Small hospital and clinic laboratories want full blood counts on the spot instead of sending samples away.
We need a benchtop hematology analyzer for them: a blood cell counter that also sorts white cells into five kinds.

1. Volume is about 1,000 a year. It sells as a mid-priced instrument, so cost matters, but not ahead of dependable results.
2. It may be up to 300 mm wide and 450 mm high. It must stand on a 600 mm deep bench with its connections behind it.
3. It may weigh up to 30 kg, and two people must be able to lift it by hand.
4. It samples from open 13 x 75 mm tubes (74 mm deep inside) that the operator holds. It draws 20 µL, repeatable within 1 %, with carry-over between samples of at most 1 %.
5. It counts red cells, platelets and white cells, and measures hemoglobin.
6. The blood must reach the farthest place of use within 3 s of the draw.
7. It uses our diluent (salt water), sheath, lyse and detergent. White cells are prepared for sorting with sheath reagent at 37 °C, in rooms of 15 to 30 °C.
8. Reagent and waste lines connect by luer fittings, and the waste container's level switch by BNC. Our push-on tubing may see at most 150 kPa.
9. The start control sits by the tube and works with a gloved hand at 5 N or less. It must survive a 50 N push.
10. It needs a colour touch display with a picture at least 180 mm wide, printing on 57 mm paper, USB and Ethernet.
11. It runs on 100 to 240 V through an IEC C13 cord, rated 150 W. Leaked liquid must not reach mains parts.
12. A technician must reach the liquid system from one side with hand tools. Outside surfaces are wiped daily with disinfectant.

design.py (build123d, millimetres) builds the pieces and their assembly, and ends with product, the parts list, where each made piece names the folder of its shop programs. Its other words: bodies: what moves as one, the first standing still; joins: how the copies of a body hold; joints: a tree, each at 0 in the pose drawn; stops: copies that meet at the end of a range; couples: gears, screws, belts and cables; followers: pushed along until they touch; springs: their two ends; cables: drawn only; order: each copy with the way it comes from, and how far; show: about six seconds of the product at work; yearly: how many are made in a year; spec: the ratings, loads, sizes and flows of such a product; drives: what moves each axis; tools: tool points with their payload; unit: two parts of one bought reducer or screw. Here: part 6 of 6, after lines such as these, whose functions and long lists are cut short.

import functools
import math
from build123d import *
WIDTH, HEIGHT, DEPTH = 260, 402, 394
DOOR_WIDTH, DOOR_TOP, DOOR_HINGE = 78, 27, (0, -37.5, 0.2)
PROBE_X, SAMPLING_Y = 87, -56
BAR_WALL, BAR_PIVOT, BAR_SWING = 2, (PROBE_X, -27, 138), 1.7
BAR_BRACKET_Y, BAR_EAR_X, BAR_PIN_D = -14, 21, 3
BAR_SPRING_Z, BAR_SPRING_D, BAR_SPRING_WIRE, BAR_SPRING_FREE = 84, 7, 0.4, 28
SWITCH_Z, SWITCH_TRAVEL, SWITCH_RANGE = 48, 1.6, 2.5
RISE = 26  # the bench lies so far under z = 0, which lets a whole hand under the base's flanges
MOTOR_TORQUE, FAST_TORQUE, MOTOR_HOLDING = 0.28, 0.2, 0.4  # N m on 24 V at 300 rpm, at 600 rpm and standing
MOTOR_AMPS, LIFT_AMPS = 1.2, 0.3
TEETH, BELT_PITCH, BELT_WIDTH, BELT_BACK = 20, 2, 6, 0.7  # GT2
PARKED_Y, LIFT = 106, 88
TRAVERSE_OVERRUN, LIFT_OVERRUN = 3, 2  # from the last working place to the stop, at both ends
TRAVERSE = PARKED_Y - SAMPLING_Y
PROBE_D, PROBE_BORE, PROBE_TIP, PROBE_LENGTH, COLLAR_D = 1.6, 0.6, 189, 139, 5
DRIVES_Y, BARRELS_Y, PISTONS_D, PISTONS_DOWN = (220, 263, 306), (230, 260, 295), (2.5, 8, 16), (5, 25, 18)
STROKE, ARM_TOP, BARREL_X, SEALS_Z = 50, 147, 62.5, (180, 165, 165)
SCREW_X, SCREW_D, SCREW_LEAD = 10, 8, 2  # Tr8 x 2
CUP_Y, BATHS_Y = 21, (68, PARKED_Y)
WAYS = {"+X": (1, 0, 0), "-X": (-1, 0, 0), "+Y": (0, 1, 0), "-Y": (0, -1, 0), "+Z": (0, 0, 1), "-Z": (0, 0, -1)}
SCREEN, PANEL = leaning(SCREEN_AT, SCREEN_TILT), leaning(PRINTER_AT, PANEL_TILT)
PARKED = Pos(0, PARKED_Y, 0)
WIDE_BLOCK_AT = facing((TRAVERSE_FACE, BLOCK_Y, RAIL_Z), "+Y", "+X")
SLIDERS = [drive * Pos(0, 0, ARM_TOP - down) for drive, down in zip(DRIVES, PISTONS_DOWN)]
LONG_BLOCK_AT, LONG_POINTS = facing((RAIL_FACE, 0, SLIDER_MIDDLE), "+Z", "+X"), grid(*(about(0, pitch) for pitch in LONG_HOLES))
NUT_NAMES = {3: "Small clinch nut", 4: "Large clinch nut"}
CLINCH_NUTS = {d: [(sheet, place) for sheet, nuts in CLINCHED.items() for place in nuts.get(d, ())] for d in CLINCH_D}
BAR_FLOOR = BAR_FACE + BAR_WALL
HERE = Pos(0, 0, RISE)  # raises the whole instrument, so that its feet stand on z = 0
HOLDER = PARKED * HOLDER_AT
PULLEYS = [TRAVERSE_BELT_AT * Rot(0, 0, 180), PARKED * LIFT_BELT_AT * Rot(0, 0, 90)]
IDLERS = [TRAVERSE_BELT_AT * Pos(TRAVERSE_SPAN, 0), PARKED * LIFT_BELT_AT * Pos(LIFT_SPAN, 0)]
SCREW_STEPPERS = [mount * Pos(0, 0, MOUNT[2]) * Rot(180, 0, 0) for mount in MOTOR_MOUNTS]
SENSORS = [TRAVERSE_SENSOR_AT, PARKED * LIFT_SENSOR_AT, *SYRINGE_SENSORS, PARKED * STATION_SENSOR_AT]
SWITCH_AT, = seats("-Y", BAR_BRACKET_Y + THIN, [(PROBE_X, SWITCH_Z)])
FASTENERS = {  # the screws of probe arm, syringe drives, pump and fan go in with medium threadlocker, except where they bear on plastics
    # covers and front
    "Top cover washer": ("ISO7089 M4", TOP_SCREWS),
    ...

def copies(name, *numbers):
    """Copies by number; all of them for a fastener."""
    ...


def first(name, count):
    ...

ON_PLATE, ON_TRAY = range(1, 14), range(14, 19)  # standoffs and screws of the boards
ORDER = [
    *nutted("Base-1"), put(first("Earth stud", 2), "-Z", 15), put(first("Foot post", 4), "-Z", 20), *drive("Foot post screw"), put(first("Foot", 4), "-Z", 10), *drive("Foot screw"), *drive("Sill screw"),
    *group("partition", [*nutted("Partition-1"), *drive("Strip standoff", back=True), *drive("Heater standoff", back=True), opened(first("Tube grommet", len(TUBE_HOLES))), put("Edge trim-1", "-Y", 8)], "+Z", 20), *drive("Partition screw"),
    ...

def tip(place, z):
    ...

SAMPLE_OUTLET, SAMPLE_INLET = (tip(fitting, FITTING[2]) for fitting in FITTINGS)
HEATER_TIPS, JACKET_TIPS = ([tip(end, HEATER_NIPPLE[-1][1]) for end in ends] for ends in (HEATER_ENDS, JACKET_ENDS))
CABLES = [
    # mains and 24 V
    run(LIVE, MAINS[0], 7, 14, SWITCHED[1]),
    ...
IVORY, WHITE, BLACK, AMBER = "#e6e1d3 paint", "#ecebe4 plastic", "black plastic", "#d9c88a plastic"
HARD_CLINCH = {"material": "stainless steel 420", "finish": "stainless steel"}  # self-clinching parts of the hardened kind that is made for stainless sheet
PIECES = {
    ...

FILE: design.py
    **{name: {"bought": standard, "finish": "stainless steel"} for name, (standard, _) in FASTENERS.items()},
    **{name: {"bought": FASTENERS[name][0], **HARD_CLINCH}
       for name in (*NUT_NAMES.values(), "Strip standoff", "Heater standoff", "Meter standoff", "Board standoff", "Spring pilot", "Bar stop")},
    **{name: {"bought": FASTENERS[name][0], "finish": WHITE, "material": "PA6"} for name in ("Bath set screw", "Hemoglobin set screw", "Drip tray washer")},  # nylon, which seals and doesn't craze acrylic
}

SYRINGES = ("sample", "lyse", "diluent")
PISTON_COPIES = (["Piston foot-1", "Sample piston-1"], ["Lyse piston-1"], ["Diluent piston-1"])
BODIES = {
    "frame": ["Base-1"],
    "carriage": ["Traverse block-1", "Traverse clamp-1", "Carriage plate-1", "Lift guard-1", "Chain arm-1", "Lift rail-1", "Idler spacer-1", "Idler hub-2", "Lift belt-1", "Stepper-2", "Buffer-3",
                 "Buffer screw-3", "Wash block-1", "Probe seal-1", "Wash cap-1", *first("Tube stub", 2), "Home flag-1", *first("Flag screw", 2), "Sensor board-2", "Photo gate-2", *copies("Sensor screw", 3, 4),
                 "Sensor board-6", "Photo gate-6", *copies("Sensor screw", 11, 12), *first("Wash sleeve", 2), *copies("Wash washer"),
                 *(copy for name in ("Carriage washer", "Carriage screw", "Traverse clamp screw", "Lift rail screw", "Lift motor screw", "Lift idler screw", "Lift idler nut", "Guard screw", "Chain arm screw", "Wash screw")
                   for copy in copies(name))],
    "probe": ["Lift block-1", "Probe holder-1", "Lift clamp-1", "Probe collar-1", "Probe-1", "Home flag-2", *copies("Flag screw", 3, 4), *copies("Holder screw"), *copies("Lift clamp screw"), "Collar screw-1"],
    **{f"{name} rotor": [f"Stepper shaft-{k}", f"Pulley-{k}", f"Pulley screw-{k}"] for k, name in enumerate(("traverse", "lift"), 1)},
    **{f"{name} idler": [f"Idler-{k}"] for k, name in enumerate(("traverse", "lift"), 1)},
    **{f"{name} slider": [f"Slider-{k}", f"Lead nut-{k}", f"Syringe block-{k}", f"Piston washer-{k}", f"Piston spool-{k}", f"Piston screw-{k}", f"Home flag-{k + 2}", *copies("Flag screw", 2 * k + 3, 2 * k + 4),
                          *copies("Nut screw", 2 * k - 1, 2 * k), *copies("Slider screw", *range(4 * k - 3, 4 * k + 1)), *PISTON_COPIES[k - 1]] for k, name in enumerate(SYRINGES, 1)},
    **{f"{name} screw": [f"Lead screw-{k}", f"Bearing inner ring-{k}"] for k, name in enumerate(SYRINGES, 1)},
    "bar": ["Aspirate bar-1", "Light lens-1"],
    "plunger": ["Switch plunger-1"],
    "door": ["Printer door-1"],
}

JOINS = [
    *([f"Cover hook-{k}", cover, "weld"] for k, cover in enumerate(["Right panel-1"] * 3 + ["Left panel-1"] * 3 + ["Top cover-1"] * 2, 1)),  # spot welds
    *([f"Earth tab-{k}", cover, "weld"] for k, cover in enumerate(("Top cover-1", "Right panel-1", "Left panel-1", "Rear panel-1"), 1)),
    *([copy, "Front shell-1", "press"] for copy in copies("Shell insert")),  # melted in
    # standoffs, nuts and studs are self-clinching: the sheet flows into their undercut, which isn't drawn
    *([copy, "Syringe plate-1", "press"] for copy in copies("Barrel standoff") + copies("Sample barrel standoff")),
    *([copy, "Partition-1", "press"] for copy in copies("Strip standoff") + copies("Heater standoff")),
    *([copy, "Rear post-1", "press"] for copy in copies("Meter standoff")),
    *([copy, "Board plate-1" if k in ON_PLATE else "Valve tray-1", "press"] for k, copy in enumerate(copies("Board standoff"), 1)),
    *([copy, "Bar bracket-1", "press"] for copy in copies("Spring pilot") + copies("Bar stop")),
    *([f"{name}-{k}", sheet, "press"] for d, name in NUT_NAMES.items() for k, (sheet, _) in enumerate(CLINCH_NUTS[d], 1)),
    ["Earth stud-1", "Base-1", "press"], ["Earth stud-2", "Base-1", "press"], ["Post stud-1", "Rear frame-1", "press"],
    ["Mains inlet-1", "Rear frame-1", "snap"], ["Mains switch-1", "Rear frame-1", "snap"], ["Edge trim-1", "Partition-1", "clamp"],
    ["Glass tape-1", "Front shell-1", "glue"], ["Touch glass-1", "Glass tape-1", "glue"], ["Light lens-1", "Aspirate bar-1", "glue"], ["Tube guide-1", "Front shell-1", "glue"],
    ["Start switch-1", "Light board-1", "solder"], *([f"Photo gate-{k}", f"Sensor board-{k}", "solder"] for k in range(1, len(SENSORS) + 1)),
    *([copy, "Meter board-1", "solder"] for copy in copies("Photo gate", 7, 8)), ["Amplifier can-1", "Analog board-1", "solder"], ["Converter can-1", "Analog board-1", "solder"],
    ["Probe collar-1", "Probe-1", "glue"], ["Sample piston-1", "Piston foot-1", "glue"],
    *([f"Tube stub-{k}", part, "glue"] for k, part in enumerate([*["Wash block-1"] * 2, *["Mixing cup-1"] * 2, *["Counting bath-1"] * 2, "Counting bath-2", *first("Aperture cap", 2)], 1)),
    *([f"Aperture boss-{k}", f"Counting bath-{k}", "glue"] for k in (1, 2)),
    *([f"Heater nipple-{k}", tube, "weld"] for k, tube in enumerate(["Heater tube-1"] * 2 + ["Jacket tube-1"] * 2, 1)),  # laser welds
    *([f"{a}-{k}", f"{b}-{k}", "glue"] for k in (1, 2) for a, b in (("Electrode", "Counting bath"), ("Rinse lance", "Aperture cap"))),
    ["Hemoglobin lamp-1", "Hemoglobin holder-1", "glue"], ["Hemoglobin photodiode-1", "Hemoglobin holder-1", "glue"],
    ["Heater tube-1", "Heater block-1", "glue"], ["Heating cartridge-1", "Heater block-1", "glue"],  # heat-conducting epoxy
    ["Jacket tube-1", "Cup jacket-1", "glue"], ["Heating cartridge-2", "Cup jacket-1", "glue"], ["Cup jacket-1", "Mixing cup-1", "glue"],  # heat-conducting silicone
    *([f"Chamber lid-{k}", f"Chamber-{k}", "weld"] for k in (1, 2, 3)),  # hot-plate welds
    *([f"Grommet-{k}", "Metering tube-1", "press"] for k in (1, 2)),
    *([f"Bearing outer ring-{k}", f"Foot mount-{k}", "press"] for k in (1, 2, 3)),
    *([copy, "Optical base-1", "press"] for copy in copies("Optic dowel")),
    *([f"Bearing inner ring-{k}", f"Lead screw-{k}", "glue"] for k in (1, 2, 3)),  # retaining compound
]


def joint(name, kind, on_body, moves, place, axis, **more):
    return {"name": name, "type": kind, "on": on_body, "moves": moves, "at": list((HERE * place).position), "axis": list(WAYS[axis]), **more}


BELT_RATIO = 360 / (TEETH * BELT_PITCH)  # degrees a mm
BELT_FORCE = 1000 / (TEETH * BELT_PITCH / 2 / math.pi)  # N for each N m
SCREW_FORCE = 1000 * 2 * math.pi / SCREW_LEAD * 0.25  # N for each N m, at a quarter's efficiency
WHITE_BATH = BATHS_Y[0] - PARKED_Y
LINE_BAR = 1.5  # at which the line pressure sensor stops a syringe
TRAVERSE_RANGE, LIFT_RANGE = (-TRAVERSE - TRAVERSE_OVERRUN, TRAVERSE_OVERRUN), (-LIFT - LIFT_OVERRUN, LIFT_OVERRUN)

product = {
    "name": "Five-part hematology analyzer",
    "yearly": 1000,
    "pieces": PIECES,
    "bodies": BODIES,
    "joins": JOINS,
    "joints": [
        # the controller lowers the probe only when the station gate sees a notch, and traverses only with it raised
        joint("traverse", "slide", "frame", "carriage", PARKED * WIDE_BLOCK_AT, "+Y", range=list(TRAVERSE_RANGE)),
        joint("lift", "slide", "carriage", "probe", HOLDER, "+Z", range=list(LIFT_RANGE)),
        *(joint(f"{name} {part}", "hinge", body, f"{name} {part}", places[k], "+X") for k, (name, body) in enumerate((("traverse", "frame"), ("lift", "carriage")))
          for part, places in (("rotor", PULLEYS), ("idler", IDLERS))),
        *(joint(f"{name} syringe", "slide", "frame", f"{name} slider", slider * LONG_BLOCK_AT, "+Z", range=[down - STROKE, down]) for name, slider, down in zip(SYRINGES, SLIDERS, PISTONS_DOWN)),
        *(joint(f"{name} screw", "hinge", "frame", f"{name} screw", motor, "+Z") for name, motor in zip(SYRINGES, SCREW_STEPPERS)),
        joint("aspirate bar", "hinge", "frame", "bar", Pos(BAR_PIVOT), "+X", range=[0, BAR_SWING]),
        joint("start switch", "slide", "frame", "plunger", SWITCH_AT, "+Y", range=[0, SWITCH_RANGE]),
        joint("printer door", "hinge", "frame", "door", PANEL.location * Pos(DOOR_HINGE), "+X", range=[0, 90], holds_by=["Printer door-1", "Printer-1"]),
    ],
    "stops": [
        *({"joint": "traverse", "at": end, "between": ["Traverse block-1", f"Buffer-{k}"]} for k, end in enumerate(TRAVERSE_RANGE, 1)),
        {"joint": "lift", "at": LIFT_RANGE[0], "between": ["Probe holder-1", "Carriage plate-1"]}, {"joint": "lift", "at": LIFT_RANGE[1], "between": ["Lift block-1", "Buffer-3"]},
        *({"joint": f"{name} syringe", "at": end, "between": [f"Slider-{k}", f"{mount}-{k}"]} for k, (name, down) in enumerate(zip(SYRINGES, PISTONS_DOWN), 1)
          for end, mount in ((down, "Motor mount"), (down - STROKE, "Foot mount"))),
        {"joint": "aspirate bar", "at": 0, "between": ["Aspirate bar-1", "Front shell-1"]}, {"joint": "aspirate bar", "at": BAR_SWING, "between": ["Aspirate bar-1", "Bar stop-1"]},
    ],
    "couples": [
        {"follows": "traverse rotor", "drive": "traverse", "ratio": -BELT_RATIO, "between": ["Pulley-1", "Traverse clamp-1"], "belt": "Traverse belt-1"},
        {"follows": "traverse idler", "drive": "traverse rotor", "between": ["Idler-1", "Pulley-1"], "belt": "Traverse belt-1"},
        {"follows": "lift rotor", "drive": "lift", "ratio": -BELT_RATIO, "between": ["Pulley-2", "Lift clamp-1"], "belt": "Lift belt-1"},
        {"follows": "lift idler", "drive": "lift rotor", "between": ["Idler-2", "Pulley-2"], "belt": "Lift belt-1"},
        *({"follows": f"{name} screw", "drive": f"{name} syringe", "ratio": -360 / SCREW_LEAD, "between": [f"Lead screw-{k}", f"Lead nut-{k}"], "unit": True} for k, name in enumerate(SYRINGES, 1)),
    ],
    "followers": [{"joint": "start switch", "between": ["Switch plunger-1", "Aspirate bar-1"], "toward": -1}],
    "springs": [{"copy": "Bar spring-1", "from": ["frame", [PROBE_X, BAR_BRACKET_Y, BAR_SPRING_Z + RISE]], "to": ["bar", [PROBE_X, BAR_FLOOR, BAR_SPRING_Z + RISE]]}],
    "drives": [
        *({"joint": name, "by": [f"Stepper-{k}", f"Stepper shaft-{k}"], "rated": int(MOTOR_TORQUE * BELT_FORCE * share), "peak": int(MOTOR_HOLDING * BELT_FORCE * share), "speed": speed}
          for k, name, speed, share in ((1, "traverse", 200, 1), (2, "lift", 150, LIFT_AMPS / MOTOR_AMPS))),
        *({"joint": f"{name} syringe", "by": [f"Screw stepper-{k}", f"Lead screw-{k}"], "rated": int(FAST_TORQUE * SCREW_FORCE), "peak": int(MOTOR_HOLDING * SCREW_FORCE), "speed": 20}
          for k, name in enumerate(SYRINGES, 1)),
    ],
    "tools": [{"on": "Probe-1", "at": [PROBE_X, PARKED_Y, PROBE_TIP + RISE], "payload_kg": 0.001}],
    "cables": CABLES,
    "order": ORDER,
    "show": [
        {"move": {"traverse": -TRAVERSE}, "seconds": 0.9},
        {"move": {"lift": -LIFT}, "seconds": 0.7},
        {"move": {"aspirate bar": BAR_SWING}, "seconds": 0.2},
        {"move": {"aspirate bar": 0, "sample syringe": -4, "diluent syringe": -15}, "seconds": 0.8},
        {"move": {"lift": 0, "lyse syringe": -12}, "seconds": 0.7},
        {"move": {"traverse": WHITE_BATH}, "seconds": 0.7},
        {"move": {"lift": -80}, "seconds": 0.6},
        {"move": {"sample syringe": 5, "diluent syringe": 15, "lyse syringe": 15}, "seconds": 1.5},
        {"move": {"lift": 0, "printer door": 80}, "seconds": 0.7},
        {"move": {"traverse": 0, "printer door": 0}, "seconds": 0.6},
    ],
    "spec": {
        "size": [WIDTH, None, HEIGHT + RISE],
        "grams": 25000,
        "volts": 230,
        "watts": 150,
        "hot": {"Heating cartridge-1": 45, "Heating cartridge-2": 45},
        "flows": [{"of": "water", "bar": LINE_BAR, "in": list((HERE * tip(inlet, -1)).position), "out": list((HERE * tip(outlet, -1)).position), "bore": 0.8}  # through sample syringe, heater and the cup's jacket
                  for inlet, outlet in ((SAMPLE_INLET, SAMPLE_OUTLET), HEATER_TIPS[::-1], JACKET_TIPS)],
    },
}
